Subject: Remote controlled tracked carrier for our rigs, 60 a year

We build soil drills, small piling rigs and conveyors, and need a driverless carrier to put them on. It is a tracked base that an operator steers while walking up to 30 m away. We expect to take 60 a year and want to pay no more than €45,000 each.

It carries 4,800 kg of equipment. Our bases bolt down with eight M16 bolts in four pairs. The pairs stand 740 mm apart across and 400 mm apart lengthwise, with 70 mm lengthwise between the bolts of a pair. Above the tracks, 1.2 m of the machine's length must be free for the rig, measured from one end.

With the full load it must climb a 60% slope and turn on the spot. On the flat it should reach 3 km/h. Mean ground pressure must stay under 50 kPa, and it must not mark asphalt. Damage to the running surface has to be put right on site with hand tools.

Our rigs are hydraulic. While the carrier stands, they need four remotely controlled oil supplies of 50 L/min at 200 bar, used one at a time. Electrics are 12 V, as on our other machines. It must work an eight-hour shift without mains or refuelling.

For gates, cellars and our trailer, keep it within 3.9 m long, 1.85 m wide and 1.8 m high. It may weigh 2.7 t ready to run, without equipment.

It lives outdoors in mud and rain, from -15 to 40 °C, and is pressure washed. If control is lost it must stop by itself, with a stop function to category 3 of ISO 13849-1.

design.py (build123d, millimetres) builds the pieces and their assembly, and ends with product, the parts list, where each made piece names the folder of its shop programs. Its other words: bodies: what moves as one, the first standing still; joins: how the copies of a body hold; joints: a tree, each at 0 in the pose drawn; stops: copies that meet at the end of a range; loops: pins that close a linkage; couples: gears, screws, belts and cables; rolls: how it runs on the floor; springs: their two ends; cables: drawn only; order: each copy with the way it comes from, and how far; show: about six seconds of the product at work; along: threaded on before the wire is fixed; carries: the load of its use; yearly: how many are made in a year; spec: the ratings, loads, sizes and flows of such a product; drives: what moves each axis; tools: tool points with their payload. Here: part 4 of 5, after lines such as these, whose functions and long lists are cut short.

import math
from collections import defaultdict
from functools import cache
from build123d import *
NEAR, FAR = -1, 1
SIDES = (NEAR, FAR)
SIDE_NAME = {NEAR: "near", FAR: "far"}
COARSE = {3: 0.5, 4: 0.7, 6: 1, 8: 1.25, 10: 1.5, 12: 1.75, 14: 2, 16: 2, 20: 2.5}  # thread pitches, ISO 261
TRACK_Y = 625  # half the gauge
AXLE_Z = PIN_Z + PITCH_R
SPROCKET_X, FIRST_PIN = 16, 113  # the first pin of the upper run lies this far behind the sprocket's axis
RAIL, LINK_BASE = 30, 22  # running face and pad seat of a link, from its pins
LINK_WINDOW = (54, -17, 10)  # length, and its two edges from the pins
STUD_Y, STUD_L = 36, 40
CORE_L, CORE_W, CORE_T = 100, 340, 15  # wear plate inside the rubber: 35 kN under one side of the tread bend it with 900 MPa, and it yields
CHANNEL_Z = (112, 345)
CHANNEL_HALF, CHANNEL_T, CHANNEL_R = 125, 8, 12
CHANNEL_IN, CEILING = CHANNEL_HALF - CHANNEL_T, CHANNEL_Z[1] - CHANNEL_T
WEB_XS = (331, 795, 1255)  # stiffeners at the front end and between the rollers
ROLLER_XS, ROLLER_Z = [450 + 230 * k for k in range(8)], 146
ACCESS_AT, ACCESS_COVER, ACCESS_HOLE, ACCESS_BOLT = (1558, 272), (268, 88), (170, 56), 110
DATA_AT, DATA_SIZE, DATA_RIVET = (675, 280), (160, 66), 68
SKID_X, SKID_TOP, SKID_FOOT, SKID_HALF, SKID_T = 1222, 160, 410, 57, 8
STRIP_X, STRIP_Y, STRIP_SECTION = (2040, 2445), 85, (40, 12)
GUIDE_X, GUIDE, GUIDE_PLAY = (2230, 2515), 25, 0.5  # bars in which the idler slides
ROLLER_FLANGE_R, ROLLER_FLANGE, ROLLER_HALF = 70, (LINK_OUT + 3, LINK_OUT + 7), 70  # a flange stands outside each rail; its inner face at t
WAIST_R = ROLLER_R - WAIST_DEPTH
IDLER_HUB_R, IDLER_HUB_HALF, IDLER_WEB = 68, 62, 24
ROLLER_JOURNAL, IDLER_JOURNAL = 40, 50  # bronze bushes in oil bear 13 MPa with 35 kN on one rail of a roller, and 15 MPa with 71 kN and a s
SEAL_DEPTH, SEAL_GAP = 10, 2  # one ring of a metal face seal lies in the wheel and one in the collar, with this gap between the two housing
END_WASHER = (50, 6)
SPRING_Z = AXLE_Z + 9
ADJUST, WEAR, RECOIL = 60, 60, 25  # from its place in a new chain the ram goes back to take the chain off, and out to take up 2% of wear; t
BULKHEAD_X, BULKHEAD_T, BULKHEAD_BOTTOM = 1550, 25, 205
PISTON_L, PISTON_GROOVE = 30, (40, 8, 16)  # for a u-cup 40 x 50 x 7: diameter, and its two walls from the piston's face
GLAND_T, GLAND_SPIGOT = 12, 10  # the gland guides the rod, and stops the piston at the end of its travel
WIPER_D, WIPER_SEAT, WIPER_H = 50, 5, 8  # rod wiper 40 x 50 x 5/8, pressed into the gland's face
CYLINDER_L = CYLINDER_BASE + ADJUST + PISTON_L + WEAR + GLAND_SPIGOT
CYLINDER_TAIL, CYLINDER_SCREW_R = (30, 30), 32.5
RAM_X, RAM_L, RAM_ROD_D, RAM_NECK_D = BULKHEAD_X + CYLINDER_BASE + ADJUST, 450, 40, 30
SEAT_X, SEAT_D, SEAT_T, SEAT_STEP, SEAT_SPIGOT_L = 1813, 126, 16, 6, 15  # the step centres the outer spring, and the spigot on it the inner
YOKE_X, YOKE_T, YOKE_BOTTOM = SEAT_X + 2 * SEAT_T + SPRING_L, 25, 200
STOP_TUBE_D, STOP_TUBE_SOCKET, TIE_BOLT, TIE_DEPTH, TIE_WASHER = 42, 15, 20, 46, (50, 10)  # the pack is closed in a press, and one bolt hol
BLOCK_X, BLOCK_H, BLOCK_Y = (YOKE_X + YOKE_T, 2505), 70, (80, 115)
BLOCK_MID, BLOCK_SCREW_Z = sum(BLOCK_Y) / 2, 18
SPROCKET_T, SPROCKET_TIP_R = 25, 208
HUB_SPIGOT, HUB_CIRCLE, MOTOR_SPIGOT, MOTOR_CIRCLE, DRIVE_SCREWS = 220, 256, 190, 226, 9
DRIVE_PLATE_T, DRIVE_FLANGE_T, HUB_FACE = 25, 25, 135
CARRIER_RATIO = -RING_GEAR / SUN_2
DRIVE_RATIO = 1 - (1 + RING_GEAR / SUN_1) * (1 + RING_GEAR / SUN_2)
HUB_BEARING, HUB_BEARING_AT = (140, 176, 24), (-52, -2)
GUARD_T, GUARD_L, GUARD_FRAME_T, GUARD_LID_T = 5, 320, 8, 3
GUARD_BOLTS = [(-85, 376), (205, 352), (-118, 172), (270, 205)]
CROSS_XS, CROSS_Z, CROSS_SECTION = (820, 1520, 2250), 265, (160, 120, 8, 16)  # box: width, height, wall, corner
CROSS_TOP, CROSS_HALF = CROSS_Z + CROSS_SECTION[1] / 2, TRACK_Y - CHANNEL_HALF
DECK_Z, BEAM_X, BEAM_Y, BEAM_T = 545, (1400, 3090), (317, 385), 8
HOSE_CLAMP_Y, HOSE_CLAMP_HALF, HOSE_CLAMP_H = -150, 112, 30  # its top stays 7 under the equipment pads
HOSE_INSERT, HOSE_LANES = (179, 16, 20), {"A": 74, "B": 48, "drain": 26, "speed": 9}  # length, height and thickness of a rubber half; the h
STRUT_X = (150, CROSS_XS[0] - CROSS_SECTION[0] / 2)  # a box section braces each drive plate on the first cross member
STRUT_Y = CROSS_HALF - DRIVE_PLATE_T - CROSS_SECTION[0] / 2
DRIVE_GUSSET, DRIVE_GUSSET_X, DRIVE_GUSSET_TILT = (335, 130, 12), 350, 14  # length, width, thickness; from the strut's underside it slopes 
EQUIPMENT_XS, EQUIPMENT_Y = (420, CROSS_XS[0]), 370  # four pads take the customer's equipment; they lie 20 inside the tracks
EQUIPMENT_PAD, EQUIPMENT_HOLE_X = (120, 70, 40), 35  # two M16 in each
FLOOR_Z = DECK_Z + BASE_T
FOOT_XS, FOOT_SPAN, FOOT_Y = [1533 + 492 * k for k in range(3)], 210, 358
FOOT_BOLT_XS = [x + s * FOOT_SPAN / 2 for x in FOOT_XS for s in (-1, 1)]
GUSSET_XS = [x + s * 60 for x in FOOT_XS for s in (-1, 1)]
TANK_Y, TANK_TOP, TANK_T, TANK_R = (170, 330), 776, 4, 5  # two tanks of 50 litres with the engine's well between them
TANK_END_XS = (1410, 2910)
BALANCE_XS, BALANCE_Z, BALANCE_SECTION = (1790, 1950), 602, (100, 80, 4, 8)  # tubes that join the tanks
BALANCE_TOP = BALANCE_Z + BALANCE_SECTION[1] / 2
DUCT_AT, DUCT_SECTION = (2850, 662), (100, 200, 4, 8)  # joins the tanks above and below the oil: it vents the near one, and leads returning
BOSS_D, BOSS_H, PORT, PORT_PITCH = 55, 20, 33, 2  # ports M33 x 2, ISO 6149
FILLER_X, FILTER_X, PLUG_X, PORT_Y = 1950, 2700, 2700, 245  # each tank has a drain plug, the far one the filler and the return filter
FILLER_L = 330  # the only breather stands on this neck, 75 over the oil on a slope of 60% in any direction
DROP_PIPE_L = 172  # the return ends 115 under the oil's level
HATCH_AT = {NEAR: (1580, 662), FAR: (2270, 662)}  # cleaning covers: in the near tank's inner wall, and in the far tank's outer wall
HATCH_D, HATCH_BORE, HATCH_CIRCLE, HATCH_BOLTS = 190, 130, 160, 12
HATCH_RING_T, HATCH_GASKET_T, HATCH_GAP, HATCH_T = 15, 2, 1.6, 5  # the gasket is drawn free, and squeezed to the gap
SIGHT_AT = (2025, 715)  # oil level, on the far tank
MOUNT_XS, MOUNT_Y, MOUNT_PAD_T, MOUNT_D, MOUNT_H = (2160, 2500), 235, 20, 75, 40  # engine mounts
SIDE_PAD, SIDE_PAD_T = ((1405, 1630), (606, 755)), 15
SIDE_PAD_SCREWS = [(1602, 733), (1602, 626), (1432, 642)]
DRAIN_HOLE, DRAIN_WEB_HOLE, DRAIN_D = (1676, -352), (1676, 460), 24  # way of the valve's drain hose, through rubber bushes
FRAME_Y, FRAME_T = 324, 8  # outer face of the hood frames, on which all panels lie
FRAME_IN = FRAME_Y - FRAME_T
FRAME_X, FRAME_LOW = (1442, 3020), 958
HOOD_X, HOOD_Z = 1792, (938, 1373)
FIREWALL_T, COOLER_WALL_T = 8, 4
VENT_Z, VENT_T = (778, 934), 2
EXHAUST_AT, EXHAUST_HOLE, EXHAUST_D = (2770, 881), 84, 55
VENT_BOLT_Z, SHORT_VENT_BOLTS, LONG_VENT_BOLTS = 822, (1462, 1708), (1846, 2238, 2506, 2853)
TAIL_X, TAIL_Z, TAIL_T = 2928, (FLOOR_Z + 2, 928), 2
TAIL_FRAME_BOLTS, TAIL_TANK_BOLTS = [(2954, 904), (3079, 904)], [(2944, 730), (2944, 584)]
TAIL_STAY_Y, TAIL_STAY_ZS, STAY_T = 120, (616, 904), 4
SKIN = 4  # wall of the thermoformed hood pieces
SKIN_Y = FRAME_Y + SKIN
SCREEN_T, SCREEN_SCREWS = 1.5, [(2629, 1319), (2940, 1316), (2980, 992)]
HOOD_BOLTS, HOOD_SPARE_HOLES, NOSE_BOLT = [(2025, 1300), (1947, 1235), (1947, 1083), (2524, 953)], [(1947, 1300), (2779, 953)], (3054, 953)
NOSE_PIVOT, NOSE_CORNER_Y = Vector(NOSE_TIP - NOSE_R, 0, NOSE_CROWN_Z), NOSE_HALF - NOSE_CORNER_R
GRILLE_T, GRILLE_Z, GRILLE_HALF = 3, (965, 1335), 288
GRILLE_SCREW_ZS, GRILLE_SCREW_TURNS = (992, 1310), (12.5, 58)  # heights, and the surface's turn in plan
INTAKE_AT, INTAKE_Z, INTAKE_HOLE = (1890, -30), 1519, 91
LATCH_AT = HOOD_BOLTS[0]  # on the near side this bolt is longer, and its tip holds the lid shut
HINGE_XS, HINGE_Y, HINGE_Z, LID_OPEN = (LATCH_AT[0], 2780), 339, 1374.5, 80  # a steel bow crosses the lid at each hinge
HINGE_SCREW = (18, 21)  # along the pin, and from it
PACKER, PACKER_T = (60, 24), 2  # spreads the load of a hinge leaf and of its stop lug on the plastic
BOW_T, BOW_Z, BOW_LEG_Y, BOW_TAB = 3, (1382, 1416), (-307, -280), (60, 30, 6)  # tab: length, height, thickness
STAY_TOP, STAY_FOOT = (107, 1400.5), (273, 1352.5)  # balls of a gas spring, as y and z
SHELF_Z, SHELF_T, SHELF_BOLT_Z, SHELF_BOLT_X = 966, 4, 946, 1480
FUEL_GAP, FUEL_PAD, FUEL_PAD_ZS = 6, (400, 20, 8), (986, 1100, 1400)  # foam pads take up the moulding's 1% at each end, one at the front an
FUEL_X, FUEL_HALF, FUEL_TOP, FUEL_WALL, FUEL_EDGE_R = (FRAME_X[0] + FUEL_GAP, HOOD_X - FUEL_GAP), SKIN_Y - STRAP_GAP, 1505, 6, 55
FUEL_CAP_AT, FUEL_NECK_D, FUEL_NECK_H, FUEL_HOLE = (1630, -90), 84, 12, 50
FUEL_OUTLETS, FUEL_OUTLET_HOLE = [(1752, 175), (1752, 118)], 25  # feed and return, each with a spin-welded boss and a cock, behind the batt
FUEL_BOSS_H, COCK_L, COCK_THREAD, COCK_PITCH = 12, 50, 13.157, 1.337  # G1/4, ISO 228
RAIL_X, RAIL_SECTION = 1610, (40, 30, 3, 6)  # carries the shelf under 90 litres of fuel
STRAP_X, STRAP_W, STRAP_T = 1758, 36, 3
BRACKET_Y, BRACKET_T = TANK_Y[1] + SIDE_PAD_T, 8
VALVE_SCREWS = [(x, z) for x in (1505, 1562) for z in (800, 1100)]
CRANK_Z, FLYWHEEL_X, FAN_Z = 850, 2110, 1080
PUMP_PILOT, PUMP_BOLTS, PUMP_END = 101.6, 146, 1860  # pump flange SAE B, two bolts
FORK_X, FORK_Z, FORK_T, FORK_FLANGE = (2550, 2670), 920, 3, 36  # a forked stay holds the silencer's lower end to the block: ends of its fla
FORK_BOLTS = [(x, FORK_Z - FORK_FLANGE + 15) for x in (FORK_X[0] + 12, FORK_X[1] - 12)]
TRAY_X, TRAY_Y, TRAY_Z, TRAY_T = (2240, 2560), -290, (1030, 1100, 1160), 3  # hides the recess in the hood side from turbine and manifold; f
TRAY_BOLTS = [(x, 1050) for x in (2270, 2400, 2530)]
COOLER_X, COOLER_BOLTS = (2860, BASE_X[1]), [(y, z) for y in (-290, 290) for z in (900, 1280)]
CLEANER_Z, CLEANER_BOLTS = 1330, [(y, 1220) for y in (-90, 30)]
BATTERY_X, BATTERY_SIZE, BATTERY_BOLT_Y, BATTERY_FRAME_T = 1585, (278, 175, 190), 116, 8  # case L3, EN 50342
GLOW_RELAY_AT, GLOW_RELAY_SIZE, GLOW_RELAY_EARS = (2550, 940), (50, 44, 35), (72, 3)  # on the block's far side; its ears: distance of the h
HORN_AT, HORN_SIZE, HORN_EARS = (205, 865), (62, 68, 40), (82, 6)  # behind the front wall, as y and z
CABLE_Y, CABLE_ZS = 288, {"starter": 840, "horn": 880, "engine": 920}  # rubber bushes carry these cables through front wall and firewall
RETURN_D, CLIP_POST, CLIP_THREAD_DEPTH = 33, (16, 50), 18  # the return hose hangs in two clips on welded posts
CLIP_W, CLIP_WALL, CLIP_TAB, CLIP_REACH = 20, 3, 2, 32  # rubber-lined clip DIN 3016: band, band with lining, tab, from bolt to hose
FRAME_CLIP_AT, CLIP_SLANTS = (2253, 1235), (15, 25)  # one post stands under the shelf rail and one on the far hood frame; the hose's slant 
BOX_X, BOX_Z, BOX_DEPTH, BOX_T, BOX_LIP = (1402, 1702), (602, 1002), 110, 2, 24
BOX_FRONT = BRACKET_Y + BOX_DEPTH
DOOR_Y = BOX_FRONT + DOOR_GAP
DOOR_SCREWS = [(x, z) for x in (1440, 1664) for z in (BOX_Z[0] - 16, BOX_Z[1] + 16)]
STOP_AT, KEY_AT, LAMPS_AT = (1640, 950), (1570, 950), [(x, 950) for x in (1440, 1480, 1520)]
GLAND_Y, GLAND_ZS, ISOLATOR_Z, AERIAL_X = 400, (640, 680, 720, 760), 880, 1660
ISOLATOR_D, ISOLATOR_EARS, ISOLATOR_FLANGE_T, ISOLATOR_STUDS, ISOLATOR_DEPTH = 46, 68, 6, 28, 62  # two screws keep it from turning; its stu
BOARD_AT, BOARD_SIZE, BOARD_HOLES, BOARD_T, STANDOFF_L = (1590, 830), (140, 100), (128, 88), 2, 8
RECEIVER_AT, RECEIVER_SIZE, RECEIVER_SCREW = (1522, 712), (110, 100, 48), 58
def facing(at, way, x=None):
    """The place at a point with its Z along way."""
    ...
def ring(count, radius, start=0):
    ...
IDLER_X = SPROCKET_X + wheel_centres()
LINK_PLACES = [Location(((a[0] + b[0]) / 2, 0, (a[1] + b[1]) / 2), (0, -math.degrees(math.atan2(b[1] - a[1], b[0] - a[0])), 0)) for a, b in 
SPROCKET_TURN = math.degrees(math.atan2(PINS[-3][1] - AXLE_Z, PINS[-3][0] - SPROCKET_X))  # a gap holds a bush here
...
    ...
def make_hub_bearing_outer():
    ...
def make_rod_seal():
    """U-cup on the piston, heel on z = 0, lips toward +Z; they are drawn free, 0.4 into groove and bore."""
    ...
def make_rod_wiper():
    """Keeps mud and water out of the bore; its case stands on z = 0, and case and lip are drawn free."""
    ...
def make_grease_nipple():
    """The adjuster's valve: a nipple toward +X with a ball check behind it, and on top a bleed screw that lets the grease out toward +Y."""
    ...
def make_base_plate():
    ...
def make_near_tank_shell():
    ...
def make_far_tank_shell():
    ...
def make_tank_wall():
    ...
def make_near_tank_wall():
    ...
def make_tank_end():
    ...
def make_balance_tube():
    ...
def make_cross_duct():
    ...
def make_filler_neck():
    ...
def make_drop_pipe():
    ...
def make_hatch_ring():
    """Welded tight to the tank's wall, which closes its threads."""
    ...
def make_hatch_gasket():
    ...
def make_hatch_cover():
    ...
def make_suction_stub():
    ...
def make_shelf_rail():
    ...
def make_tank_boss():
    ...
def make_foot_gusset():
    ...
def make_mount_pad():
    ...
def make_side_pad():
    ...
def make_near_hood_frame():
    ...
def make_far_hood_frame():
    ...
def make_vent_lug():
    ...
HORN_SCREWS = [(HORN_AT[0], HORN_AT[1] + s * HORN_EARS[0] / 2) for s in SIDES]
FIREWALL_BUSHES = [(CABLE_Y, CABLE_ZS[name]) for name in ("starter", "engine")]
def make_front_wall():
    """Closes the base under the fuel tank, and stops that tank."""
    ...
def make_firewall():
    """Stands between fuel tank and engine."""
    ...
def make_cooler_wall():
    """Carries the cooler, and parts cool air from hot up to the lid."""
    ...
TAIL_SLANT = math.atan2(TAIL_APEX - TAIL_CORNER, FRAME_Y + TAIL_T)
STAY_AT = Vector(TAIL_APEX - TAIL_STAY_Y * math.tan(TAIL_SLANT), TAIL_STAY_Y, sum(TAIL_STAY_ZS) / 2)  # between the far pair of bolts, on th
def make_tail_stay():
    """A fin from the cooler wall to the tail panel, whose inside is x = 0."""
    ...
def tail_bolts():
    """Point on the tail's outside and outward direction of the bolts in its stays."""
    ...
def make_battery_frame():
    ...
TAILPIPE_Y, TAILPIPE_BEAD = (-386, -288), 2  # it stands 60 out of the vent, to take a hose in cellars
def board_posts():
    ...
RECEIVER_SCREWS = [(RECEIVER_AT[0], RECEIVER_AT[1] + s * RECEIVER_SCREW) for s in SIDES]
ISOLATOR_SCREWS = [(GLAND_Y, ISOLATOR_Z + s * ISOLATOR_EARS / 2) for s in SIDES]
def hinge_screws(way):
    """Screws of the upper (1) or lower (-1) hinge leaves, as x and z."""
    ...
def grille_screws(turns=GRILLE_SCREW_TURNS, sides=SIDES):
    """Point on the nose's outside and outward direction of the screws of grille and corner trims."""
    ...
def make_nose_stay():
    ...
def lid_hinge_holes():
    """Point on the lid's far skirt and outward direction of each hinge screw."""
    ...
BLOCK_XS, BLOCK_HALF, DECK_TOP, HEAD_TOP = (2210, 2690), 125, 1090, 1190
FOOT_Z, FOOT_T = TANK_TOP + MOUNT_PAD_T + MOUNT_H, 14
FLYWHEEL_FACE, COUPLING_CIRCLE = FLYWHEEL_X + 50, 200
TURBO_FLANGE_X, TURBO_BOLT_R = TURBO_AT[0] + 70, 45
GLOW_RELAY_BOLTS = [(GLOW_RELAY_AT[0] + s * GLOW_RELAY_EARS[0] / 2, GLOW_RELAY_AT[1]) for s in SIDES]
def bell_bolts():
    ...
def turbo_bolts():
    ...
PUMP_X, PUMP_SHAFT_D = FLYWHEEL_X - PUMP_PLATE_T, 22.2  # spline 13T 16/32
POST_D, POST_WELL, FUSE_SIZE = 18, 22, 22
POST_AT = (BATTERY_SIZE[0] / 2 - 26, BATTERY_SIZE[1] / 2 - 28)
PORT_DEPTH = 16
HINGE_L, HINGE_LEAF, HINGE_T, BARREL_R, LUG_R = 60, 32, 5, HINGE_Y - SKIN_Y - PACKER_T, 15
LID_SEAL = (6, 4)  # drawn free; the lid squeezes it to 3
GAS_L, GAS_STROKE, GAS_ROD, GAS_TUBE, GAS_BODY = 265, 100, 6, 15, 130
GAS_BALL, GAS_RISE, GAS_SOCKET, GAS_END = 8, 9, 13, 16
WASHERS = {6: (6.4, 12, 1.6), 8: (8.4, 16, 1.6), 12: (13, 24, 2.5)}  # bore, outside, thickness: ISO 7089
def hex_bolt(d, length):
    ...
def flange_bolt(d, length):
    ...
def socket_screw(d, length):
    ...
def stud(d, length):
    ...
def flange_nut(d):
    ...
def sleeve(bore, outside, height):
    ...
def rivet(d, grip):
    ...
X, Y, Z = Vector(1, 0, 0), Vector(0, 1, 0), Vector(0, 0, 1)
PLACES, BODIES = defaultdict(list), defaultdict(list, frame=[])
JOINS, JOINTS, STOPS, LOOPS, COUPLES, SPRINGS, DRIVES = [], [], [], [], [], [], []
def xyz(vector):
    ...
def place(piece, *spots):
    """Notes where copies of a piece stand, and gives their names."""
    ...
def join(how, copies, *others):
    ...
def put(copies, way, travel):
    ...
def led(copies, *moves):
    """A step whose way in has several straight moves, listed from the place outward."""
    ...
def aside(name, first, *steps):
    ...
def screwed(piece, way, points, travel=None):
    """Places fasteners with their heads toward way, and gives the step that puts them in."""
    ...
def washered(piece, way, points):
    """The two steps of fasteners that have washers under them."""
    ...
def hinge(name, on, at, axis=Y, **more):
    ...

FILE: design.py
def side_frame(side):
    """The weldment of one crawler unit."""
    mid, name, inner = side * TRACK_Y, SIDE_NAME[side], side * (TRACK_Y - CHANNEL_HALF - DRIVE_PLATE_T)
    channel = place(f"{name.title()} side channel", Pos(0, mid, 0))
    wall = place("Inner wall", Pos(0, mid - side * (CHANNEL_HALF - CHANNEL_T / 2), 0))
    fillers = place("Channel web", *[Pos(x, mid, 0) for x in WEB_XS]) + place("Spring bulkhead", Pos(0, mid, 0))
    guides = place("Guide bar", *[Pos(0, mid + s * (CHANNEL_IN - GUIDE / 2), AXLE_Z + k * (BLOCK_H / 2 + GUIDE_PLAY + GUIDE / 2)) for s in SIDES for k in SIDES])
    strips = place("Top strip", *[Pos(0, mid + s * STRIP_Y, CHANNEL_Z[1] + STRIP_SECTION[1] / 2) for s in SIDES])
    cheeks = place("Skid cheek", *[Pos(0, mid + s * (SKID_HALF + SKID_T / 2), 0) for s in SIDES])
    skid = place("Skid strip", Pos(0, mid, 0))
    plate = place("Drive plate", Pos(0, inner + side * DRIVE_PLATE_T / 2, 0))
    guard = place("Motor guard", Pos(0, inner - side * GUARD_L / 2, 0))
    rim = place("Guard frame", Pos(0, inner - side * (GUARD_L + GUARD_FRAME_T / 2), 0))
    outer_guides, inner_guides = (guides[:2], guides[2:])[::-side]
    join("weld", channel, wall, fillers, outer_guides, strips, cheeks)
    join("weld", wall, fillers, inner_guides, plate)
    join("weld", skid, cheeks)
    join("weld", guard, plate, rim)
    steps = [put(wall, -Y * side, 20), put(fillers, -Z, 230), put(guides, X, 300), put(strips + cheeks, Z, 20), put(skid, Z, 100), put(plate, -Y * side, 20), put(guard, -Y * side, 20), put(rim, -Y * side, 20)]
    return wall, plate, aside(f"{name} side frame", channel, *steps)


def chassis():
    """Two side frames, the cross members between them, and the deck beams."""
    members = place("Front cross member", Pos(CROSS_XS[0], 0, CROSS_Z)) + place("Cross member", *[Pos(x, 0, CROSS_Z) for x in CROSS_XS[1:]])
    steps = [{"put": members}]
    for side in SIDES:
        wall, plate, group = side_frame(side)
        strut = place("Drive strut", Location((sum(STRUT_X) / 2, side * STRUT_Y, CROSS_Z), (0, 0, 90)))
        heel = Pos(DRIVE_GUSSET_X, side * (CROSS_HALF - DRIVE_PLATE_T), CROSS_Z - CROSS_SECTION[1] / 2) * Rot(0, -DRIVE_GUSSET_TILT, 0)
        rib = place("Drive gusset", heel * Pos(0, 0, -DRIVE_GUSSET[2] / 2) * Rot(90 + 90 * side, 0, 0))
        pads = place("Equipment pad", *[Pos(x, side * EQUIPMENT_Y, CROSS_TOP + EQUIPMENT_PAD[2] / 2) for x in EQUIPMENT_XS])
        beam = place(f"{SIDE_NAME[side].title()} deck beam")
        gussets = place("Beam gusset", *[Location((x, side * BEAM_Y[0], CROSS_TOP), (0, 0, 90 + 90 * side)) for x in CROSS_XS[1:]])
        join("weld", members, wall)
        join("weld", strut, plate, members[:1], pads[:1])
        join("weld", rib, plate, strut)
        join("weld", members[:1], pads[1:])
        join("weld", beam, members[1:], gussets)
        JOINS.extend([gusset, member, "weld"] for gusset, member in zip(gussets, members[1:]))
        steps += [group, put(["@" + group["group"]], Y * side, 400), put(strut, -Z, 240), put(rib, -Z, 120), put(beam, Z, 30), put(gussets + pads, Z, 200)]
    return steps


def wheel(kind, body, carrier, centre, half, shell, shaft):
    """An oil-filled wheel on two bushes and a fixed shaft, shut by face seals and collars; gives the steps that press them together."""
    at = lambda reach, way: [facing(centre + Y * s * reach, Y * s * way) for s in SIDES]
    bushes, collars = place(f"{kind} bush", *at(half - SEAL_DEPTH, 1)), place(f"{kind} collar", *at(half + SEAL_GAP, 1))
    turning, standing = place(f"{kind} seal ring", *at(half - SEAL_DEPTH, 1)), place(f"{kind} seal ring", *at(half + SEAL_GAP + SEAL_DEPTH, -1))
    join("press", shell, bushes, turning)
    join("press", shaft, collars)
    JOINS.extend([collar, seal, "press"] for collar, seal in zip(collars, standing))
    BODIES[body] += shell + bushes + turning
    BODIES[carrier] += shaft + collars + standing
    hinge(body, carrier, centre)
    steps = [put([bush, seal], Y * s, 55) for s, bush, seal in zip(SIDES, bushes, turning)] + [put(shaft, Y, 200)]
    for s, collar, seal in zip(SIDES, collars, standing):
        name = f"{body} {SIDE_NAME[s]} collar"
        steps += [aside(name, [collar], put([seal], -Y * s, 12)), put(["@" + name], Y * s, 55)]
    return steps


def travel_drive(side):
    name, out, centre = SIDE_NAME[side], Y * side, Vector(SPROCKET_X, side * TRACK_Y, AXLE_Z)
    fixed = facing(centre, out, X)
    turning = fixed * Rot(0, 0, -side * SPROCKET_TURN)
    motor, rotor, carrier = (place(f"Drive {part}", fixed) for part in ("motor", "rotor", "carrier"))
    hub, sprocket = place("Drive hub", turning), place("Sprocket", turning)
    inner, outer = (place(f"Hub bearing {part} ring", *[fixed * Pos(0, 0, z) for z in HUB_BEARING_AT]) for part in ("inner", "outer"))
    tag = place("Drive tag", turning * Rot(0, 0, -SPROCKET_TURN))
    unit = motor + rotor + carrier + hub + inner + outer + tag + place("Drive brake", fixed) + place("Drive seal", fixed)
    flange = screwed("M14 socket screw x45", -out, [(fixed * Pos(x, y, DRIVE_SEAT - DRIVE_PLATE_T)).position for x, y in ring(DRIVE_SCREWS, MOTOR_CIRCLE / 2)], GUARD_L + 60)
    rim = screwed("M14 socket screw x45", out, [(turning * Pos(x, y, SPROCKET_T / 2)).position for x, y in ring(DRIVE_SCREWS, HUB_CIRCLE / 2)])
    track = f"{name} track"
    BODIES[track] += hub + sprocket + outer + tag + rim["put"]
    hinge(track, "frame", centre)
    for body, copies, ratio in ((f"{name} motor shaft", rotor, DRIVE_RATIO), (f"{name} planet carrier", carrier, CARRIER_RATIO)):
        BODIES[body] += copies
        hinge(body, "frame", centre)
        COUPLES.append({"follows": body, "drive": track, "ratio": ratio, "between": copies + hub, "unit": True})
    DRIVES.append({"joint": track, "by": motor + rotor, "rated": RATED_TORQUE, "peak": PEAK_TORQUE, "speed": TOP_SPEED, "brake": True})
    return sprocket, [put(unit, out, 330), flange, put(sprocket, out, 160), rim]


def tensioner(side):
    """Grease cylinder, spring pack and idler."""
    name, mid = SIDE_NAME[side], side * TRACK_Y
    along = lambda x: facing((x, mid, SPRING_Z), X, Y)
    cylinder, gland = place("Grease cylinder", along(BULKHEAD_X)), place("Cylinder gland", along(BULKHEAD_X + CYLINDER_L))
    wiper = place("Rod wiper", along(BULKHEAD_X + CYLINDER_L + GLAND_T - WIPER_SEAT))
    gland_screws = screwed("M8 socket screw x30", X, [(BULKHEAD_X + CYLINDER_L + GLAND_T, mid + y, SPRING_Z + z) for y, z in GLAND_SCREWS], 400)
    nipple = place("Grease nipple", facing((BULKHEAD_X - CYLINDER_TAIL[1], mid, SPRING_Z), -X, Y * side))
    ram, seal = place("Tensioner ram", along(RAM_X)), place("Rod seal", facing((RAM_X + PISTON_GROOVE[2], mid, SPRING_Z), -X))
    seat, spring, tube = place("Spring seat", along(SEAT_X)), place("Recoil spring", along(SEAT_X + SEAT_T)), place("Stop tube", along(STOP_TUBE_X))
    sliding_seat, inner = place("Spring seat", facing((YOKE_X, mid, SPRING_Z), -X, Y)), place("Inner spring", along(SEAT_X + SEAT_T + SEAT_STEP))
    yoke, washer = place("Yoke plate", Pos(0, mid, 0)), place("Tie washer", along(YOKE_X + YOKE_T))
    bolt = screwed("M20 bolt x200", X, [(YOKE_X + YOKE_T + TIE_WASHER[1], mid, SPRING_Z)])
    centre = Vector(IDLER_X, mid, AXLE_Z)
    idler, axle = place("Idler", facing(centre, Y, X)), place("Idler axle", facing(centre, Y, Z))
    plug = screwed("Oil plug", Y, [centre + Y * IDLER_AXLE[-1][1]])
    blocks = place("Slide block", *[facing(centre + Y * s * BLOCK_MID, Y, X) for s in SIDES])
    keepers = screwed("M10 set screw x25", X, [centre + (IDLER_AXLE[-2][0] + 25, s * BLOCK_MID, 0) for s in SIDES])
    screws = screwed("M12 socket screw x45", -X, [(YOKE_X, mid + s * BLOCK_MID, AXLE_Z + k * BLOCK_SCREW_Z) for s in SIDES for k in SIDES])
    tension, recoil = f"{name} tension", f"{name} recoil"
    join("press", ram, seal)
    join("press", gland, wiper)
    BODIES[tension] += ram + seal + seat + tube + washer + bolt["put"]
    BODIES[recoil] += spring + inner + sliding_seat + yoke + blocks + plug["put"] + keepers["put"] + screws["put"]
    # The range is that in a new chain, which ends it; as the chain wears, the ram follows by up to WEAR, until its piston meets the gland.
    JOINTS.append({"name": tension, "type": "slide", "on": "frame", "moves": tension, "at": [RAM_X, mid, SPRING_Z], "axis": xyz(X), "range": [-ADJUST, 0],
                   "holds_by": "load"})  # grease, shut in behind the ram by its valve, keeps the setting
    JOINTS.append({"name": recoil, "type": "slide", "on": tension, "moves": recoil, "at": [YOKE_X, mid, SPRING_Z], "axis": xyz(X), "range": [-RECOIL, 0]})
    STOPS.extend({"joint": joint, "at": at, "between": pair} for joint, at, pair in ((tension, -ADJUST, ram + cylinder), (recoil, -RECOIL, sliding_seat + tube), (recoil, 0, yoke + washer)))
    SPRINGS.extend({"copy": copy, "from": [tension, [SEAT_X + rise, mid, SPRING_Z]], "to": [recoil, [YOKE_X - rise, mid, SPRING_Z]]} for copy, rise in zip(spring + inner, (SEAT_T, SEAT_T + SEAT_STEP)))
    pressing = wheel("Idler", f"{name} idler", recoil, centre, IDLER_HUB_HALF, idler, axle)
    return idler, [
        aside(f"{name} idler", idler, *pressing, plug, put(blocks[:1], -Y, 50), put(blocks[1:], Y, 50), keepers),
        aside(f"{name} ram", ram, put(seal, -X, 20)),
        aside(f"{name} gland", gland, put(wiper, X, 10)),
        aside(f"{name} spring pack", cylinder, put([f"@{name} ram"], X, 110), put([f"@{name} gland"], X, 370), gland_screws, put(seat, X, 280), put(tube, X, 20), put(inner, X, 420), put(spring, X, 420),
              put(sliding_seat, X, 65), put(yoke, X, 30), put(washer, X, 5), bolt, put([f"@{name} idler"], X, 60), screws),
        put([f"@{name} spring pack"], X, 1050),
        screwed("M8 socket screw x40", -X, [(BULKHEAD_X - BULKHEAD_T, mid + s * CYLINDER_SCREW_R, SPRING_Z) for s in SIDES]),
        put(nipple, -X, GREASE_THREAD_L + 2),
    ]


def crawler(side):
    """Everything that goes onto one side frame."""
    name, mid, out = SIDE_NAME[side], side * TRACK_Y, Y * side
    idler, steps = tensioner(side)
    wheels = {f"{name} idler": idler}
    for k, x in enumerate(ROLLER_XS, 1):
        body, centre = f"{name} roller {k}", Vector(x, mid, ROLLER_Z)
        wheels[body] = shell = place("Roller shell", facing(centre, Y, X))
        pressing = wheel("Roller", body, "frame", centre, ROLLER_HALF, shell, place("Roller shaft", facing(centre, Y)))
        plug = screwed("Oil plug", X, [centre + X * (WAIST_R - 1)])
        BODIES[body] += plug["put"]
        steps += [aside(body, shell, *pressing, plug), put(["@" + body], -Z, 110)]
    steps.append(put(place("Roller shim", *[facing((x, mid + s * CHANNEL_IN, ROLLER_Z), -Y * s) for x in ROLLER_XS for s in SIDES]), -Z, 70))
    for s in SIDES:
        walls = [Vector(x, mid + s * CHANNEL_HALF, ROLLER_Z) for x in ROLLER_XS]
        steps += [screwed("End washer", Y * s, walls), screwed("M16 bolt x40", Y * s, [at + Y * s * END_WASHER[1] for at in walls])]
    sprocket, more = travel_drive(side)
    wall, lid_y = mid + side * CHANNEL_HALF, side * (TRACK_Y - CHANNEL_HALF - DRIVE_PLATE_T - GUARD_L - GUARD_FRAME_T - GUARD_LID_T / 2)
    steps += more + [
        put(place("Guard lid", Pos(0, lid_y, 0)), Z, 320),
        screwed("M8 flange bolt x16", -out, [(x, lid_y - side * GUARD_LID_T / 2, z) for x, z in GUARD_BOLTS]),
        put(place("Access cover", facing((ACCESS_AT[0], wall, ACCESS_AT[1]), out, X)), out, 10),
        screwed("M8 flange bolt x16", out, [(ACCESS_AT[0] + s * ACCESS_BOLT, wall + side * 3, ACCESS_AT[1]) for s in SIDES]),
    ]
    if side == NEAR:
        steps += [put(place("Data plate", facing((DATA_AT[0], wall, DATA_AT[1]), out, X)), out, 10), screwed("Rivet", out, [(DATA_AT[0] + s * DATA_RIVET, wall - 1, DATA_AT[1]) for s in SIDES])]
    chain = place("Track chain", Pos(0, mid, 0))
    COUPLES.extend({"follows": body, "drive": f"{name} track", "between": copies + sprocket, "belt": chain[0]} for body, copies in wheels.items())
    STOPS.append({"joint": f"{name} tension", "at": 0, "between": idler + chain})
    steps.append({"put": chain, "in_place": "wound"})  # laid round the wheels open, and closed with its master pin
    for k, link in enumerate(LINK_PLACES, 1):
        at, outward, onward = Pos(0, mid, 0) * link, Plane(link).z_dir, Plane(link).x_dir
        core, pad = place("Pad core", at), place("Track pad", at)
        studs = place("M12 stud", *[at * Pos(0, s * STUD_Y, LINK_BASE + CORE_T) for s in SIDES])
        join("overmould", pad, core)
        steps += [aside(f"{name} pad {k}", core, put(pad, outward, 50), put(studs, -outward, 15)), put([f"@{name} pad {k}"], outward, 30)]
        for s in SIDES:  # beside the drive plate, a nut comes in past the pad's edge
            detour = [onward * 80, outward * 120] if s != side and link.position.X < SPROCKET_X - 60 else []
            steps.append(led(place("M12 flange nut", at * Location((0, s * STUD_Y, LINK_WINDOW[2]), (180, 0, 0))), outward * -13.5, Y * s * 36, *detour))
    return steps


CLIP_POSTS = [facing((RAIL_X, 0, SHELF_Z - SHELF_T - RAIL_SECTION[1]), -Z, X.rotate(Axis.Z, CLIP_SLANTS[0])),
              facing((FRAME_CLIP_AT[0], FRAME_IN, FRAME_CLIP_AT[1]), -Y, X.rotate(Axis.Y, -CLIP_SLANTS[1]))]
CLIPS = [post * Pos(0, 0, CLIP_POST[1]) for post in CLIP_POSTS]


def tank_base():
    """The weldment of oil tanks and hood frame, with its fittings."""
    base, tubes = place("Base plate"), place("Balance tube", *[Pos(x, 0, BALANCE_Z) for x in BALANCE_XS])
    duct = place("Cross duct", Pos(DUCT_AT[0], 0, DUCT_AT[1]))
    firewall, front_wall, cooler_wall = place("Firewall"), place("Front wall"), place("Cooler wall")
    ports = [("Drain manifold", facing((BALANCE_XS[0], 0, BALANCE_TOP), Z)), ("Return filter", facing((FILTER_X, PORT_Y, TANK_TOP), Z)), ("Sight glass", facing((SIGHT_AT[0], TANK_Y[1], SIGHT_AT[1]), Y))]
    ports += [("Filler breather", facing((FILLER_X, PORT_Y, TANK_TOP + FILLER_L), Z))] + [("Drain plug", facing((PLUG_X, s * PORT_Y, DECK_Z), -Z)) for s in SIDES]
    bosses, steps = place("Tank boss", *[port for _, port in ports]), []
    neck, drop_pipe = place("Filler neck", Pos(FILLER_X, PORT_Y, TANK_TOP)), place("Drop pipe", Pos(FILTER_X, PORT_Y, TANK_TOP - TANK_T - DROP_PIPE_L))
    hatches = [facing((HATCH_AT[side][0], y, HATCH_AT[side][1]), Y, X) for side, y in ((NEAR, -TANK_Y[0]), (FAR, TANK_Y[1]))]
    rings, hatch_ways = place("Hatch ring", *hatches), [(Y * 100, -X * 350), (Y * 60,)]  # the near cover is reached through the arch in the front wall
    stub, rail = place("Suction stub", Pos(BALANCE_XS[1], 0, BALANCE_TOP)), place("Shelf rail", Pos(RAIL_X, 0, SHELF_Z - SHELF_T - RAIL_SECTION[1] / 2))
    for side in SIDES:
        name, turn = SIDE_NAME[side].title(), (0, 0, 90 - 90 * side)
        wall, shell = place("Near tank wall" if side == NEAR else "Tank wall", Pos(0, side * (TANK_Y[0] + TANK_T / 2), 0)), place(f"{name} tank shell")
        ends = place("Tank end", *[Location((x, 0, 0), turn) for x in TANK_END_XS])
        gussets = place("Foot gusset", *[Location((x, side * TANK_Y[1], FLOOR_Z), turn) for x in GUSSET_XS])
        side_pad = place("Side pad", Pos(0, side * (TANK_Y[1] + SIDE_PAD_T / 2), 0))
        pads = place("Mount pad", *[Pos(x, side * MOUNT_Y, TANK_TOP) for x in MOUNT_XS])
        frame, lug = (place(piece, Pos(0, side * (FRAME_Y - FRAME_T / 2), 0)) for piece in (f"{name} hood frame", "Vent lug"))
        join("weld", base, wall, ends, shell, gussets)
        join("weld", wall, tubes, duct, ends)
        join("weld", shell, wall, ends, gussets, side_pad, pads, frame, lug, front_wall, firewall)
        join("weld", frame, firewall, front_wall, cooler_wall, rail)
        if side == NEAR:
            join("weld", wall, rings[:1])
            roof = [put(shell, Z, 230)]
        else:
            join("weld", shell, bosses[1:3], neck, drop_pipe, rings[1:])
            roof = [aside("far tank shell", shell, put(drop_pipe, -Z, 20)), put(["@far tank shell"], Z, 230)]
        steps += [put(wall, Z, 30), put(ends, Z, 230), *roof, put(side_pad, Y * side, 10), put(gussets, Y * side, 50), put(pads + frame + lug, Z, 20)]
    normal = lambda side: Vector(math.cos(TAIL_SLANT), side * math.sin(TAIL_SLANT), 0)
    stays = place("Tail stay", *[facing(Vector(STAY_AT.X, s * STAY_AT.Y, STAY_AT.Z) - normal(s) * TAIL_T, Z * s, normal(s)) for s in SIDES])
    JOINS.extend([tube, boss, "weld"] for tube, boss in zip(tubes + neck, bosses[:1] + stub + bosses[3:4]))
    battery_frame = place("Battery frame", Pos(BATTERY_X, 0, FLOOR_Z))
    join("weld", cooler_wall, base, stays)
    lugs = place("Stay lug", *[Pos(x, 0, 0) for x in HINGE_XS])
    join("weld", lugs, ["Far hood frame-1"])
    join("weld", base, battery_frame, bosses[4:])
    steps += [put(tubes + duct + battery_frame, Z, 500), put(stub + neck + rail + lugs, Z, 50), *[put([boss], Plane(port).z_dir, 20) for boss, (_, port) in zip(bosses, ports)],
              *[led([copy], *way) for copy, way in zip(rings, hatch_ways)], put(firewall, Z, 600), put(front_wall, -X, 20), put(cooler_wall, X, 150), put(stays, X, 20)]
    for side in SIDES:
        rises = [math.degrees(math.atan2(at.Z - NOSE_PIVOT.Z, at.X - NOSE_PIVOT.X)) for at, _ in grille_screws(GRILLE_SCREW_TURNS[1:], [side])]
        straps = place("Nose stay", *[Location(NOSE_PIVOT, (0, -rise, 0)) * Rot(90 - 90 * side, 0, 0) for rise in rises])
        join("weld", straps, [f"{SIDE_NAME[side].title()} hood frame-1"])
        steps.append(put(straps, X, 60))
    for post, at, carrier in zip(place("Clip post", *CLIP_POSTS), CLIP_POSTS, rail + ["Far hood frame-1"]):
        join("weld", [post], [carrier])
        steps.append(put([post], Plane(at).z_dir, 20))
    bushes = place("Hose bush", Pos(*DRAIN_HOLE, FLOOR_Z), facing((DRAIN_WEB_HOLE[0], -BEAM_Y[0] - BEAM_T, DRAIN_WEB_HOLE[1]), -Y))
    JOINS.extend([[bushes[0], base[0], "press"], [bushes[1], "Near deck beam-1", "press"]])
    front_bushes = place("Hose bush", *[facing((FRAME_X[0] - TANK_T, CABLE_Y, z), -X) for z in CABLE_ZS.values()])
    rear_bushes = place("Hose bush", *[facing((HOOD_X, y, z), -X) for y, z in FIREWALL_BUSHES])
    join("press", front_bushes, front_wall)
    join("press", rear_bushes, firewall)
    feet, closing = [(x, s * FOOT_Y) for x in FOOT_BOLT_XS for s in SIDES], []
    for at, way in zip(hatches, hatch_ways):
        cover = at * Pos(0, 0, HATCH_RING_T + HATCH_GAP)
        bolts = [cover * Pos(x, y, HATCH_T) for x, y in ring(HATCH_BOLTS, HATCH_CIRCLE / 2)]
        closing += [led(place("Hatch gasket", at * Pos(0, 0, HATCH_RING_T)), *way), led(place("Hatch cover", cover), *way), led(place("M8 flange bolt x20", *bolts), *way)]
    return [
        aside("tank base", base, *steps), put(["@tank base"], Z, 60),
        *washered("M12 bolt x35", -Z, [(*at, DECK_Z - BEAM_T) for at in feet]),
        put(place("M12 flange nut", *[Pos(*at, FLOOR_Z) for at in feet]), Z, 20),
        put(bushes[:1], Z, 25), put(bushes[1:], -Y, 25), put(front_bushes + rear_bushes, -X, 25), *closing,
        *[put(place(piece, port * Pos(0, 0, BOSS_H)), Plane(port).z_dir, PORT_DEPTH + 2) for piece, port in ports],
    ]


def bolted(way, points, grip):
    """The two steps of M8 bolts through thin sheets, with lock nuts behind."""
    return [screwed("M8 flange bolt x20", way, points), screwed("M8 lock nut", -way, [Vector(p) - way * grip for p in points], 16)]


def tail():
    steps = [put(place("Tail panel"), X, 330)]
    steps += [step for at, way in tail_bolts() for step in bolted(way, [at], TAIL_T + STAY_T)]
    for side in SIDES:
        steps += [screwed("M8 flange bolt x16", Y * side, [(x, side * (FRAME_Y + TAIL_T), z) for x, z in TAIL_FRAME_BOLTS]),
                  *bolted(Y * side, [(x, side * TANK_Y[1], z) for x, z in TAIL_TANK_BOLTS], TANK_T + TAIL_T)]
    return steps


POSTS = [Vector(BATTERY_X + s * POST_AT[0], POST_AT[1], FLOOR_Z + BATTERY_SIZE[2] - POST_WELL) for s in SIDES]  # feet of plus and minus
GLOW_RELAY = facing((GLOW_RELAY_AT[0], BLOCK_HALF, GLOW_RELAY_AT[1]), Y, X)


def engine_bay():
    """Battery, cooler, engine with pump and silencer, air cleaner, horn and hose clips."""
    crank, feet = lambda x: (x, 0, CRANK_Z), [(x, s * MOUNT_Y) for x in MOUNT_XS for s in SIDES]
    engine = [copy for piece in ("Engine block", "Flywheel", "Turbocharger", "Alternator", "Starter", "Speed actuator", "Fan drive") for copy in place(piece)]
    silencer, tailpipe = place("Silencer"), place("Tailpipe", facing((EXHAUST_AT[0], TAILPIPE_Y[0], EXHAUST_AT[1]), Y))
    shield, stay, battery = place("Heat shield"), place("Silencer stay"), place("Battery", Pos(BATTERY_X, 0, FLOOR_Z))
    clamps = [copy for piece, post in zip(("Plus clamp", "Minus clamp"), POSTS) for copy in place(piece, Pos(post))]
    join("weld", silencer, tailpipe, shield, stay)
    join("clamp", battery, clamps)
    return [
        led(battery, Z * 12, -X * 340), led(place("Battery strap", Pos(BATTERY_X, 0, FLOOR_Z + BATTERY_FRAME_T)), Z * 2, -X * 220), put(clamps, Z, 25),  # through the arch in the front wall
        screwed("M8 flange bolt x16", Z, [(BATTERY_X, s * BATTERY_BOLT_Y, FLOOR_Z + BATTERY_FRAME_T + 4) for s in SIDES]),
        led(place("Cooler"), -X * 5, Z * 560), *bolted(-X, [(COOLER_X[1] - 4, y, z) for y, z in COOLER_BOLTS], 4 + COOLER_WALL_T),
        put(place("Engine mount", *[Pos(*at, TANK_TOP + MOUNT_PAD_T) for at in feet]), Z, 20),
        aside("engine", engine,
              put(place("Coupling", facing(crank(FLYWHEEL_FACE), -X, Y)), -X, 60),
              screwed("M8 flange bolt x25", -X, [(FLYWHEEL_FACE - 12, y, CRANK_Z + z) for y, z in ring(6, COUPLING_CIRCLE / 2)]),
              put(place("Pump plate", facing(crank(FLYWHEEL_X), -X, Y)), -X, 10),
              screwed("M10 flange bolt x30", -X, [(PUMP_X, y, z) for y, z in bell_bolts()]),
              put(place("Pump"), -X, 55),
              screwed("M12 flange bolt x35", -X, [(PUMP_X - 14, s * PUMP_BOLTS / 2, CRANK_Z) for s in SIDES]),
              aside("silencer", silencer, put(shield, -Y, 90), put(stay, Y, 90)), put(["@silencer"], -Y, 200),
              screwed("M8 flange bolt x20", X, [(TURBO_FLANGE_X + 8, y, z) for y, z in turbo_bolts()]),
              screwed("M8 flange bolt x16", -Y, [(x, -BLOCK_HALF - FORK_T, z) for x, z in FORK_BOLTS]),
              put(place("Glow relay", GLOW_RELAY), Y, 50), *washered("M6 bolt x12", Y, [(x, BLOCK_HALF + GLOW_RELAY_EARS[1], z) for x, z in GLOW_RELAY_BOLTS]),
              put(place("Turbo shield"), -Y, 170), screwed("M8 flange bolt x16", -Y, [(x, -BLOCK_HALF - TRAY_T, z) for x, z in TRAY_BOLTS])),
        led(["@engine"], -X * 48, Z * 900),
        *[led(place("M12 flange bolt x30", Pos(x, y, FOOT_Z + FOOT_T)), Z * 35, -X * 50, Y * y * 0.7) for x, y in feet],  # under the hood frame's arch
        put(tailpipe, -Y, 40),
        put(place("Air cleaner"), Z, 300), *washered("M6 bolt x12", X, [(HOOD_X + FIREWALL_T + 4, y, z) for y, z in CLEANER_BOLTS]),
        put(place("Horn", facing((FRAME_X[0], *HORN_AT), X, Z)), X, 30), screwed("M6 button screw x20", -X, [(FRAME_X[0] - TANK_T, *at) for at in HORN_SCREWS]),
        *[led(place(piece, facing((FRAME_X[0] + HORN_EARS[1] + lift, *at), X)), X * 50, Z * 200) for at in HORN_SCREWS for piece, lift in (("M6 washer", 0), ("M6 lock nut", WASHERS[6][2]))],
        *[put(place(piece, at * Pos(0, 0, lift)), Plane(at).z_dir, 20) for at in CLIPS for piece, lift in (("Hose clip", 0), ("M8 flange bolt x16", CLIP_TAB))],
    ]


def vents():
    return [step for side in SIDES for step in (
        put(place("Short vent", Pos(0, side * (FRAME_Y + VENT_T / 2), 0)) + place(f"{SIDE_NAME[side].title()} vent"), Y * side, 70),  # over the tailpipe
        screwed("M8 flange bolt x16", Y * side, [(x, side * (FRAME_Y + VENT_T), VENT_BOLT_Z) for x in SHORT_VENT_BOLTS + LONG_VENT_BOLTS]))]


def fuel_system():
    tank, outlets = place("Fuel tank"), place("Fuel outlet", *[facing((*at, SHELF_Z), -Z) for at in FUEL_OUTLETS])
    cocks = place("Fuel cock", *[facing((*at, SHELF_Z - FUEL_BOSS_H), -Z, -X) for at in FUEL_OUTLETS])
    neck, cap = (place(piece, Pos(*FUEL_CAP_AT, FUEL_TOP + FUEL_NECK_H)) for piece in ("Fuel neck", "Fuel cap"))
    pads = place("Tank pad", facing((FRAME_X[0], 0, FUEL_PAD_ZS[0]), X, Y), *[facing((HOOD_X, 0, z), -X, Y) for z in FUEL_PAD_ZS[1:]])
    strap, liner = place("Tank strap"), place("Strap liner")
    join("weld", tank, outlets, neck)
    join("glue", pads[:1], ["Front wall-1"])
    join("glue", pads[1:], ["Firewall-1"])
    join("glue", strap, liner)
    return [
        put(place("Fuel shelf"), Z, 80), put(pads, Z, 520),
        aside("fuel tank", tank, put(outlets, -Z, 12), put(cocks, -Z, 12), put(neck, Z, 12), put(cap, Z, 20)), put(["@fuel tank"], Z, 620),
        aside("tank strap", strap, put(liner, X, 40)), put(["@tank strap"], Z, 600),
        *[screwed("M8 flange bolt x16", Y * s, [(SHELF_BOLT_X, s * SKIN_Y, SHELF_BOLT_Z), (STRAP_X, s * (SKIN_Y + STRAP_T), SHELF_BOLT_Z)]) for s in SIDES],
    ]


def hood():
    """Hood sides and nose."""
    steps, nose = [], place("Nose")
    for side in SIDES:
        name, out = SIDE_NAME[side].title(), Y * side
        on = lambda depth, points: [(x, side * (FRAME_Y + depth), z) for x, z in points]
        panel, seal = place(f"{name} hood side"), place("Lid seal", Pos(0, side * (SKIN_Y - LID_SEAL[0] / 2), 0))
        join("glue", panel, seal)
        steps += [put(panel, out, 70), screwed("M8 flange bolt x16", out, on(SKIN, [at for at in HOOD_BOLTS if side == FAR or at != LATCH_AT])), put(seal, Z, 10)]
    cushioned = lambda at, way: [screwed("Cushion washer", way, [at + way * GRILLE_T]), screwed("M6 button screw x20", way, [at + way * (GRILLE_T + WASHERS[6][2])])]
    grille = [put(place("Grille"), X, 60)]
    for at, way in grille_screws(GRILLE_SCREW_TURNS[:1]):
        grille += [*cushioned(at, way), *washered("M6 lock nut", -way, [at - way * (SKIN + 0.2)])]
    steps += [aside("nose", nose, *grille), put(["@nose"], X, 200), *[put(place(f"{SIDE_NAME[s].title()} corner trim"), X + Y * s, 20) for s in SIDES]]
    steps += [step for at, way in grille_screws(GRILLE_SCREW_TURNS[1:]) for step in cushioned(at, way)]
    wall_seal = place("Wall seal")
    join("clamp", wall_seal, ["Cooler wall-1"])
    steps.append(put(wall_seal, Z, 100))
    for side in SIDES:
        x, z = NOSE_BOLT
        inward, seat = -Y * side, Vector(x, side * (FRAME_Y - SKIN - 1.42), z)
        steps += [screwed("M8 flange bolt x25", -inward, [(x, side * SKIN_Y, z)]), led(place("M8 washer", facing(seat, inward)), inward * 60, Z * 450),
                  screwed("M8 lock nut", inward, [seat + inward * WASHERS[8][2]])]
    return steps


LATCH_TURNS, LATCH_OUT = 14, 21  # turns that bring the bolt's tip back into the hood frame, and off its thread


def gas_spring(name, x):
    """A gas spring from a bow of the lid down to a lug on the far hood frame; gives tube and rod, and its steps."""
    top, foot = (Vector(x + BOW_T / 2, *at) for at in (STAY_TOP, STAY_FOOT))
    way, pushed_in = (foot - top).normalized(), GAS_L - (foot - top).length
    studs, nuts = place("Gas spring stud", facing(top, X), facing(foot, X)), place("M6 lock nut", *[facing(at - X * BOW_T, -X) for at in (top, foot)])
    tube, piston = place("Gas spring tube", facing(top, X, way)), place("Gas spring rod", facing(top - way * pushed_in, X, way))
    BODIES["lid"] += studs[:1] + nuts[:1]
    BODIES[f"{name} tube"] += tube
    BODIES[f"{name} rod"] += piston
    hinge(f"{name} tube", "lid", top + X * GAS_RISE, X)
    JOINTS.append({"name": f"{name} rod", "type": "slide", "on": f"{name} tube", "moves": f"{name} rod", "at": xyz(foot + X * GAS_RISE), "axis": xyz(way),
                   "range": [round(pushed_in - GAS_STROKE, 1), round(pushed_in, 1)]})
    LOOPS.append({"between": [f"{name} rod", "frame"], "at": xyz(foot + X * GAS_RISE), "axis": xyz(X)})
    window = Vector(2400, 230, 1290)  # all comes in through the far window, before its screen
    return tube + piston, [led(studs + tube + piston, X * max(14, window.X - x), -Z * 85, Y * 260),
                           *[led([copy], -X * 12, Vector(0, window.Y - at.Y, window.Z - at.Z), X * (window.X - x), Y * 130) for copy, at in zip(nuts, (top, foot))]]

def lid():
    """The lid with its bows, hinges, gas springs and latch bolt."""
    shell, cap, cap_nut = place("Lid"), place("Rain cap", Pos(*INTAKE_AT, INTAKE_Z)), place("Rain cap nut", facing((*INTAKE_AT, INTAKE_Z - SKIN), -Z))
    fixed, moving = (place(f"Hinge {part} leaf", *[Pos(x, HINGE_Y, HINGE_Z) for x in HINGE_XS]) for part in ("lower", "upper"))
    (hole, way), bows, steps = lid_hinge_holes()[0], [], []
    seat = hole - way * SKIN
    for k, x in enumerate(HINGE_XS, 1):
        web = place("Lid bow", Pos(x, 0, 0))
        tabs = place("Bow tab", *[facing((x, s * seat.Y, seat.Z), (0, -s * way.Y, -way.Z), X) for s in SIDES])
        join("weld", web, tabs)
        join("glue", shell, tabs[:1])  # the far tab is held by the hinge's screws
        bows += web + tabs
        steps += [aside(f"bow {k}", web, put(tabs[:1], -Y, 10), put(tabs[1:], Y, 10)), put([f"@bow {k}"], -Z, 60)]
    upper = place("Hinge packer", *[facing((x, hole.Y, hole.Z), way, X) for x in HINGE_XS])
    lower = place("Hinge packer", *[facing((x, SKIN_Y, HINGE_Z - HINGE_SCREW[1]), Y, X) for x in HINGE_XS])
    screws = screwed("M6 button screw x20", way, [at + way * (PACKER_T + HINGE_T) for at, _ in lid_hinge_holes()])
    latch = screwed("M8 flange bolt x30", -Y, [(LATCH_AT[0], -SKIN_Y, LATCH_AT[1])])
    BODIES["lid"] += shell + cap + cap_nut + bows + upper + moving + screws["put"]
    BODIES["latch bolt"] += latch["put"]
    JOINTS.append({"name": "latch bolt", "type": "screw", "on": "frame", "moves": "latch bolt", "at": [LATCH_AT[0], -SKIN_Y, LATCH_AT[1]], "axis": xyz(-Y), "pitch": COARSE[8],
                   "range": [0, 360 * LATCH_OUT], "comes_out": True})
    hinge("lid", "frame", (HINGE_XS[0], HINGE_Y, HINGE_Z), -X, range=[0, LID_OPEN], after={"latch bolt": 360 * LATCH_TURNS})
    lid_joint = JOINTS[-1]
    STOPS.append({"joint": "lid", "at": LID_OPEN, "between": [moving[0], lower[0]]})
    springs = [gas_spring(f"gas spring {k}", x) for k, x in enumerate(HINGE_XS, 1)]
    lid_joint["holds_by"] = springs[0][0]
    return [aside("lid", shell, put(cap, Z, 30), put(cap_nut, -Z, 25), *steps, put(upper, Y, 10), put(fixed + moving, Y, 10), screws), put(["@lid"], Z, 150), put(lower, X, 70),
            screwed("M6 button screw x20", Y, [(x, SKIN_Y + PACKER_T + HINGE_T, z) for x, z in hinge_screws(-1)]), *[step for _, more in springs for step in more], latch]


def screens():
    return [step for s in SIDES for step in (put(place("Side screen", Pos(0, s * (SKIN_Y + SCREEN_T / 2), 0)), Y * s, 10),
                                             screwed("M8 button screw x16", Y * s, [(x, s * (SKIN_Y + SCREEN_T), z) for x, z in SCREEN_SCREWS]))]


def hose_clamp():
    """Two rubber halves, bonded to the cross member and to the clamp."""
    lower, upper = (place("Hose insert", Location((CROSS_XS[0], HOSE_CLAMP_Y, CROSS_TOP + HOSE_INSERT[1]), (0, turn, 0))) for turn in (180, 0))
    clamp = place("Hose clamp", Pos(CROSS_XS[0], HOSE_CLAMP_Y, CROSS_TOP))
    join("glue", lower, ["Front cross member-1"])
    join("glue", upper, clamp)
    return [put(lower, Z, 30), put(upper, Z, 30), put(clamp, Z, 40), screwed("M8 flange bolt x16", Z, [(CROSS_XS[0], y, CROSS_TOP + 3) for y in HOSE_CLAMP_BOLT_YS])]


def valve_stack():
    unit = [copy for piece in ("Valve body", "Pilot housings", "Valve coils", "Valve caps", "Valve fittings", "Gauge cap") for copy in place(piece)]
    return [
        aside("valve stack", place("Valve bracket"), put(unit, -Y, 20), screwed("M10 bolt x25", Y, [(x, -BRACKET_Y, z) for x, z in VALVE_SCREWS])),
        put(["@valve stack"], -Y, 60), screwed("M10 bolt x20", -Y, [(x, -BRACKET_Y - BRACKET_T, z) for x, z in SIDE_PAD_SCREWS]),
    ]


def controls():
    box, inside, door, gasket = place("Control box"), BRACKET_Y + BOX_T, place("Box door"), place("Door gasket")
    walls = place("Gland wall", Pos(BOX_X[0], 0, 0)) + place("Box wall", Pos(BOX_X[1] - BOX_T, 0, 0))
    posts = place("Standoff", *[facing((x, BRACKET_Y, z), Y) for x, z in board_posts()]) + place("Door post", *[facing((x, BOX_FRONT - BOX_T, z), Y) for x, z in DOOR_SCREWS])
    clinch_nuts = place("Clinch nut", *[facing((x, BRACKET_Y, z), -Y) for x, z in RECEIVER_SCREWS])
    join("weld", box, walls)
    join("press", box, posts, clinch_nuts)
    join("glue", door, gasket)

    def devices(piece, way, points, nut="Panel nut"):
        return [put(place(piece, *[facing(p, way) for p in points]), way, 55), put(place(nut, *[facing(Vector(p) - way * BOX_T, -way) for p in points]), -way, 50)]

    on_door = lambda points: [(x, DOOR_Y + BOX_T, z) for x, z in points]
    board_y = BRACKET_Y + STANDOFF_L
    return [
        aside("control box", box, put(posts + clinch_nuts, -Y, 10), put(walls[:1], -X, 10), put(walls[1:], X, 10),
              *devices("Cable gland", -X, [(BOX_X[0], GLAND_Y, z) for z in GLAND_ZS], "Gland nut"),
              put(place("Isolator", facing((BOX_X[0], GLAND_Y, ISOLATOR_Z), -X, Z)), -X, ISOLATOR_DEPTH + 5),
              screwed("M6 button screw x20", -X, [(BOX_X[0] - ISOLATOR_FLANGE_T, *at) for at in ISOLATOR_SCREWS]), screwed("M6 lock nut", X, [(BOX_X[0] + BOX_T, *at) for at in ISOLATOR_SCREWS], 16),
              *devices("Aerial", Z, [(AERIAL_X, GLAND_Y, BOX_Z[1])]),
              put(place("Relay board", facing((BOARD_AT[0], board_y, BOARD_AT[1]), Y, -X)), Y, 110), screwed("M3 screw x6", Y, [(x, board_y + BOARD_T, z) for x, z in board_posts()]),
              put(place("Receiver", facing((RECEIVER_AT[0], inside, RECEIVER_AT[1]), Y, -X)), Y, 110), screwed("M4 screw x8", Y, [(x, inside + 4, z) for x, z in RECEIVER_SCREWS])),
        put(["@control box"], Y, 60), screwed("M10 bolt x16", Y, [(x, inside, z) for x, z in SIDE_PAD_SCREWS]),
        aside("box door", door, put(gasket, -Y, 10), *devices("Stop button", Y, on_door([STOP_AT])), *devices("Key switch", Y, on_door([KEY_AT])), *devices("Signal lamp", Y, on_door(LAMPS_AT))),
        put(["@box door"], Y, 50), screwed("M4 screw x8", Y, on_door(DOOR_SCREWS)),
    ]


# A motor of 48 cm3 at 220 bar gives 168 N m; less the losses of motor and gear, that is 7,100 N m at the sprocket and 36 kN in the chain.
# With the full load, a slope of 60% asks 4,000 N m and a turn on the spot 5,200. 62 L/min turn the sprocket at 26 rpm, or at 49 on the small swash angle.
RATED_TORQUE, PEAK_TORQUE, TOP_SPEED = 5500, 7100, 294
ORDER = chassis() + crawler(NEAR) + crawler(FAR) + tank_base() + tail() + engine_bay() + vents() + fuel_system() + hood() + lid() + screens() + valve_stack() + hose_clamp() + controls()


def copies(piece, shape):
    return [spot * shape for spot in PLACES[piece]]


if __name__ == "__main__":
    assembly = Compound(children=[
        *copies("Front cross member", make_front_cross_member()),  # Front cross member
        *copies("Cross member", make_cross_member()),  # Cross member
        *copies("Near side channel", make_near_side_channel()),  # Near side channel
        *copies("Inner wall", make_inner_wall()),  # Inner wall
        *copies("Channel web", make_channel_web()),  # Channel web
        *copies("Spring bulkhead", make_spring_bulkhead()),  # Spring bulkhead
        *copies("Guide bar", make_guide_bar()),  # Guide bar
        *copies("Top strip", make_top_strip()),  # Top strip
        *copies("Skid cheek", make_skid_cheek()),  # Skid cheek
        *copies("Skid strip", make_skid_strip()),  # Skid strip
        *copies("Drive plate", make_drive_plate()),  # Drive plate
        *copies("Motor guard", make_motor_guard()),  # Motor guard
        *copies("Guard frame", make_guard_frame()),  # Guard frame
        *copies("Drive strut", make_drive_strut()),  # Drive strut
        *copies("Drive gusset", make_drive_gusset()),  # Drive gusset
        *copies("Equipment pad", make_equipment_pad()),  # Equipment pad
        *copies("Near deck beam", make_near_deck_beam()),  # Near deck beam
        *copies("Beam gusset", make_beam_gusset()),  # Beam gusset
        *copies("Far side channel", make_far_side_channel()),  # Far side channel
        *copies("Far deck beam", make_far_deck_beam()),  # Far deck beam
        *copies("Grease cylinder", make_grease_cylinder()),  # Grease cylinder
        *copies("Cylinder gland", make_cylinder_gland()),  # Cylinder gland
        *copies("M8 socket screw x30", socket_screw(8, 30)),  # M8 socket screw x30
        *copies("Rod seal", make_rod_seal()),  # Rod seal
        *copies("Rod wiper", make_rod_wiper()),  # Rod wiper
        *copies("Grease nipple", make_grease_nipple()),  # Grease nipple
        *copies("Tensioner ram", make_tensioner_ram()),  # Tensioner ram
        *copies("Spring seat", make_spring_seat()),  # Spring seat
        *copies("Recoil spring", make_recoil_spring()),  # Recoil spring
        *copies("Inner spring", make_inner_spring()),  # Inner spring
        *copies("Stop tube", make_stop_tube()),  # Stop tube
        *copies("Tie washer", make_tie_washer()),  # Tie washer
        *copies("M20 bolt x200", hex_bolt(20, 200)),  # M20 bolt x200
        *copies("Yoke plate", make_yoke_plate()),  # Yoke plate
        *copies("End washer", make_end_washer()),  # End washer
        *copies("M16 bolt x40", hex_bolt(16, 40)),  # M16 bolt x40
        *copies("Idler", make_idler()),  # Idler
        *copies("Idler axle", make_idler_axle()),  # Idler axle
        *copies("Slide block", make_slide_block()),  # Slide block
        *copies("M10 set screw x25", stud(10, 25)),  # M10 set screw x25
        *copies("M12 socket screw x45", socket_screw(12, 45)),  # M12 socket screw x45
        *copies("Idler bush", make_idler_bush()),  # Idler bush
        *copies("Idler collar", make_idler_collar()),  # Idler collar
        *copies("Idler seal ring", face_seal_ring(IDLER_JOURNAL)),  # Idler seal ring
        *copies("Oil plug", make_oil_plug()),  # Oil plug
        *copies("M8 socket screw x40", socket_screw(8, 40)),  # M8 socket screw x40
        *copies("Roller shell", make_roller_shell()),  # Roller shell
        *copies("Roller shaft", make_roller_shaft()),  # Roller shaft
        *copies("Roller bush", make_roller_bush()),  # Roller bush
        *copies("Roller collar", make_roller_collar()),  # Roller collar
        *copies("Roller seal ring", face_seal_ring(ROLLER_JOURNAL)),  # Roller seal ring
        *copies("Roller shim", make_roller_shim()),  # Roller shim
        *copies("Drive motor", make_drive_motor()),  # Drive motor
        *copies("Drive rotor", make_drive_rotor()),  # Drive rotor
        *copies("Drive carrier", make_drive_carrier()),  # Drive carrier
        *copies("Drive hub", make_drive_hub()),  # Drive hub
        *copies("Sprocket", make_sprocket()),  # Sprocket
        *copies("Hub bearing inner ring", make_hub_bearing_inner()),  # Hub bearing inner ring
        *copies("Hub bearing outer ring", make_hub_bearing_outer()),  # Hub bearing outer ring
        *copies("Drive tag", make_drive_tag()),  # Drive tag
        *copies("Drive brake", make_drive_brake()),  # Drive brake
        *copies("Drive seal", make_drive_seal()),  # Drive seal
        *copies("M14 socket screw x45", socket_screw(14, 45)),  # M14 socket screw x45
        *copies("Guard lid", make_guard_lid()),  # Guard lid
        *copies("M8 flange bolt x16", flange_bolt(8, 16)),  # M8 flange bolt x16
        *copies("Access cover", make_access_cover()),  # Access cover
        *copies("M8 washer", sleeve(*WASHERS[8])),  # M8 washer
        *copies("Data plate", make_data_plate()),  # Data plate
        *copies("Rivet", rivet(4, 9)),  # Rivet
        *copies("Track chain", make_track_chain()),  # Track chain
        *copies("Pad core", make_pad_core()),  # Pad core
        *copies("Track pad", make_track_pad()),  # Track pad
        *copies("M12 stud", stud(12, STUD_L)),  # M12 stud
        *copies("M12 flange nut", flange_nut(12)),  # M12 flange nut
        *copies("Base plate", make_base_plate()),  # Base plate
        *copies("Balance tube", make_balance_tube()),  # Balance tube
        *copies("Cross duct", make_cross_duct()),  # Cross duct
        *copies("Filler neck", make_filler_neck()),  # Filler neck
        *copies("Drop pipe", make_drop_pipe()),  # Drop pipe
        *copies("Hatch ring", make_hatch_ring()),  # Hatch ring
        *copies("Hatch gasket", make_hatch_gasket()),  # Hatch gasket
        *copies("Hatch cover", make_hatch_cover()),  # Hatch cover
        *copies("Firewall", make_firewall()),  # Firewall
        *copies("Front wall", make_front_wall()),  # Front wall
        *copies("Cooler wall", make_cooler_wall()),  # Cooler wall
        *copies("Tank boss", make_tank_boss()),  # Tank boss
        *copies("Suction stub", make_suction_stub()),  # Suction stub
        *copies("Shelf rail", make_shelf_rail()),  # Shelf rail
        *copies("Tank wall", make_tank_wall()),  # Tank wall
        *copies("Near tank wall", make_near_tank_wall()),  # Near tank wall
        *copies("Near tank shell", make_near_tank_shell()),  # Near tank shell
        *copies("Tank end", make_tank_end()),  # Tank end
        *copies("Foot gusset", make_foot_gusset()),  # Foot gusset
        *copies("Side pad", make_side_pad()),  # Side pad
        *copies("Mount pad", make_mount_pad()),  # Mount pad
        *copies("Near hood frame", make_near_hood_frame()),  # Near hood frame
        *copies("Vent lug", make_vent_lug()),  # Vent lug
        *copies("Far tank shell", make_far_tank_shell()),  # Far tank shell
        *copies("Far hood frame", make_far_hood_frame()),  # Far hood frame
        *copies("Tail stay", make_tail_stay()),  # Tail stay
        *copies("Nose stay", make_nose_stay()),  # Nose stay
        *copies("Battery frame", make_battery_frame()),  # Battery frame
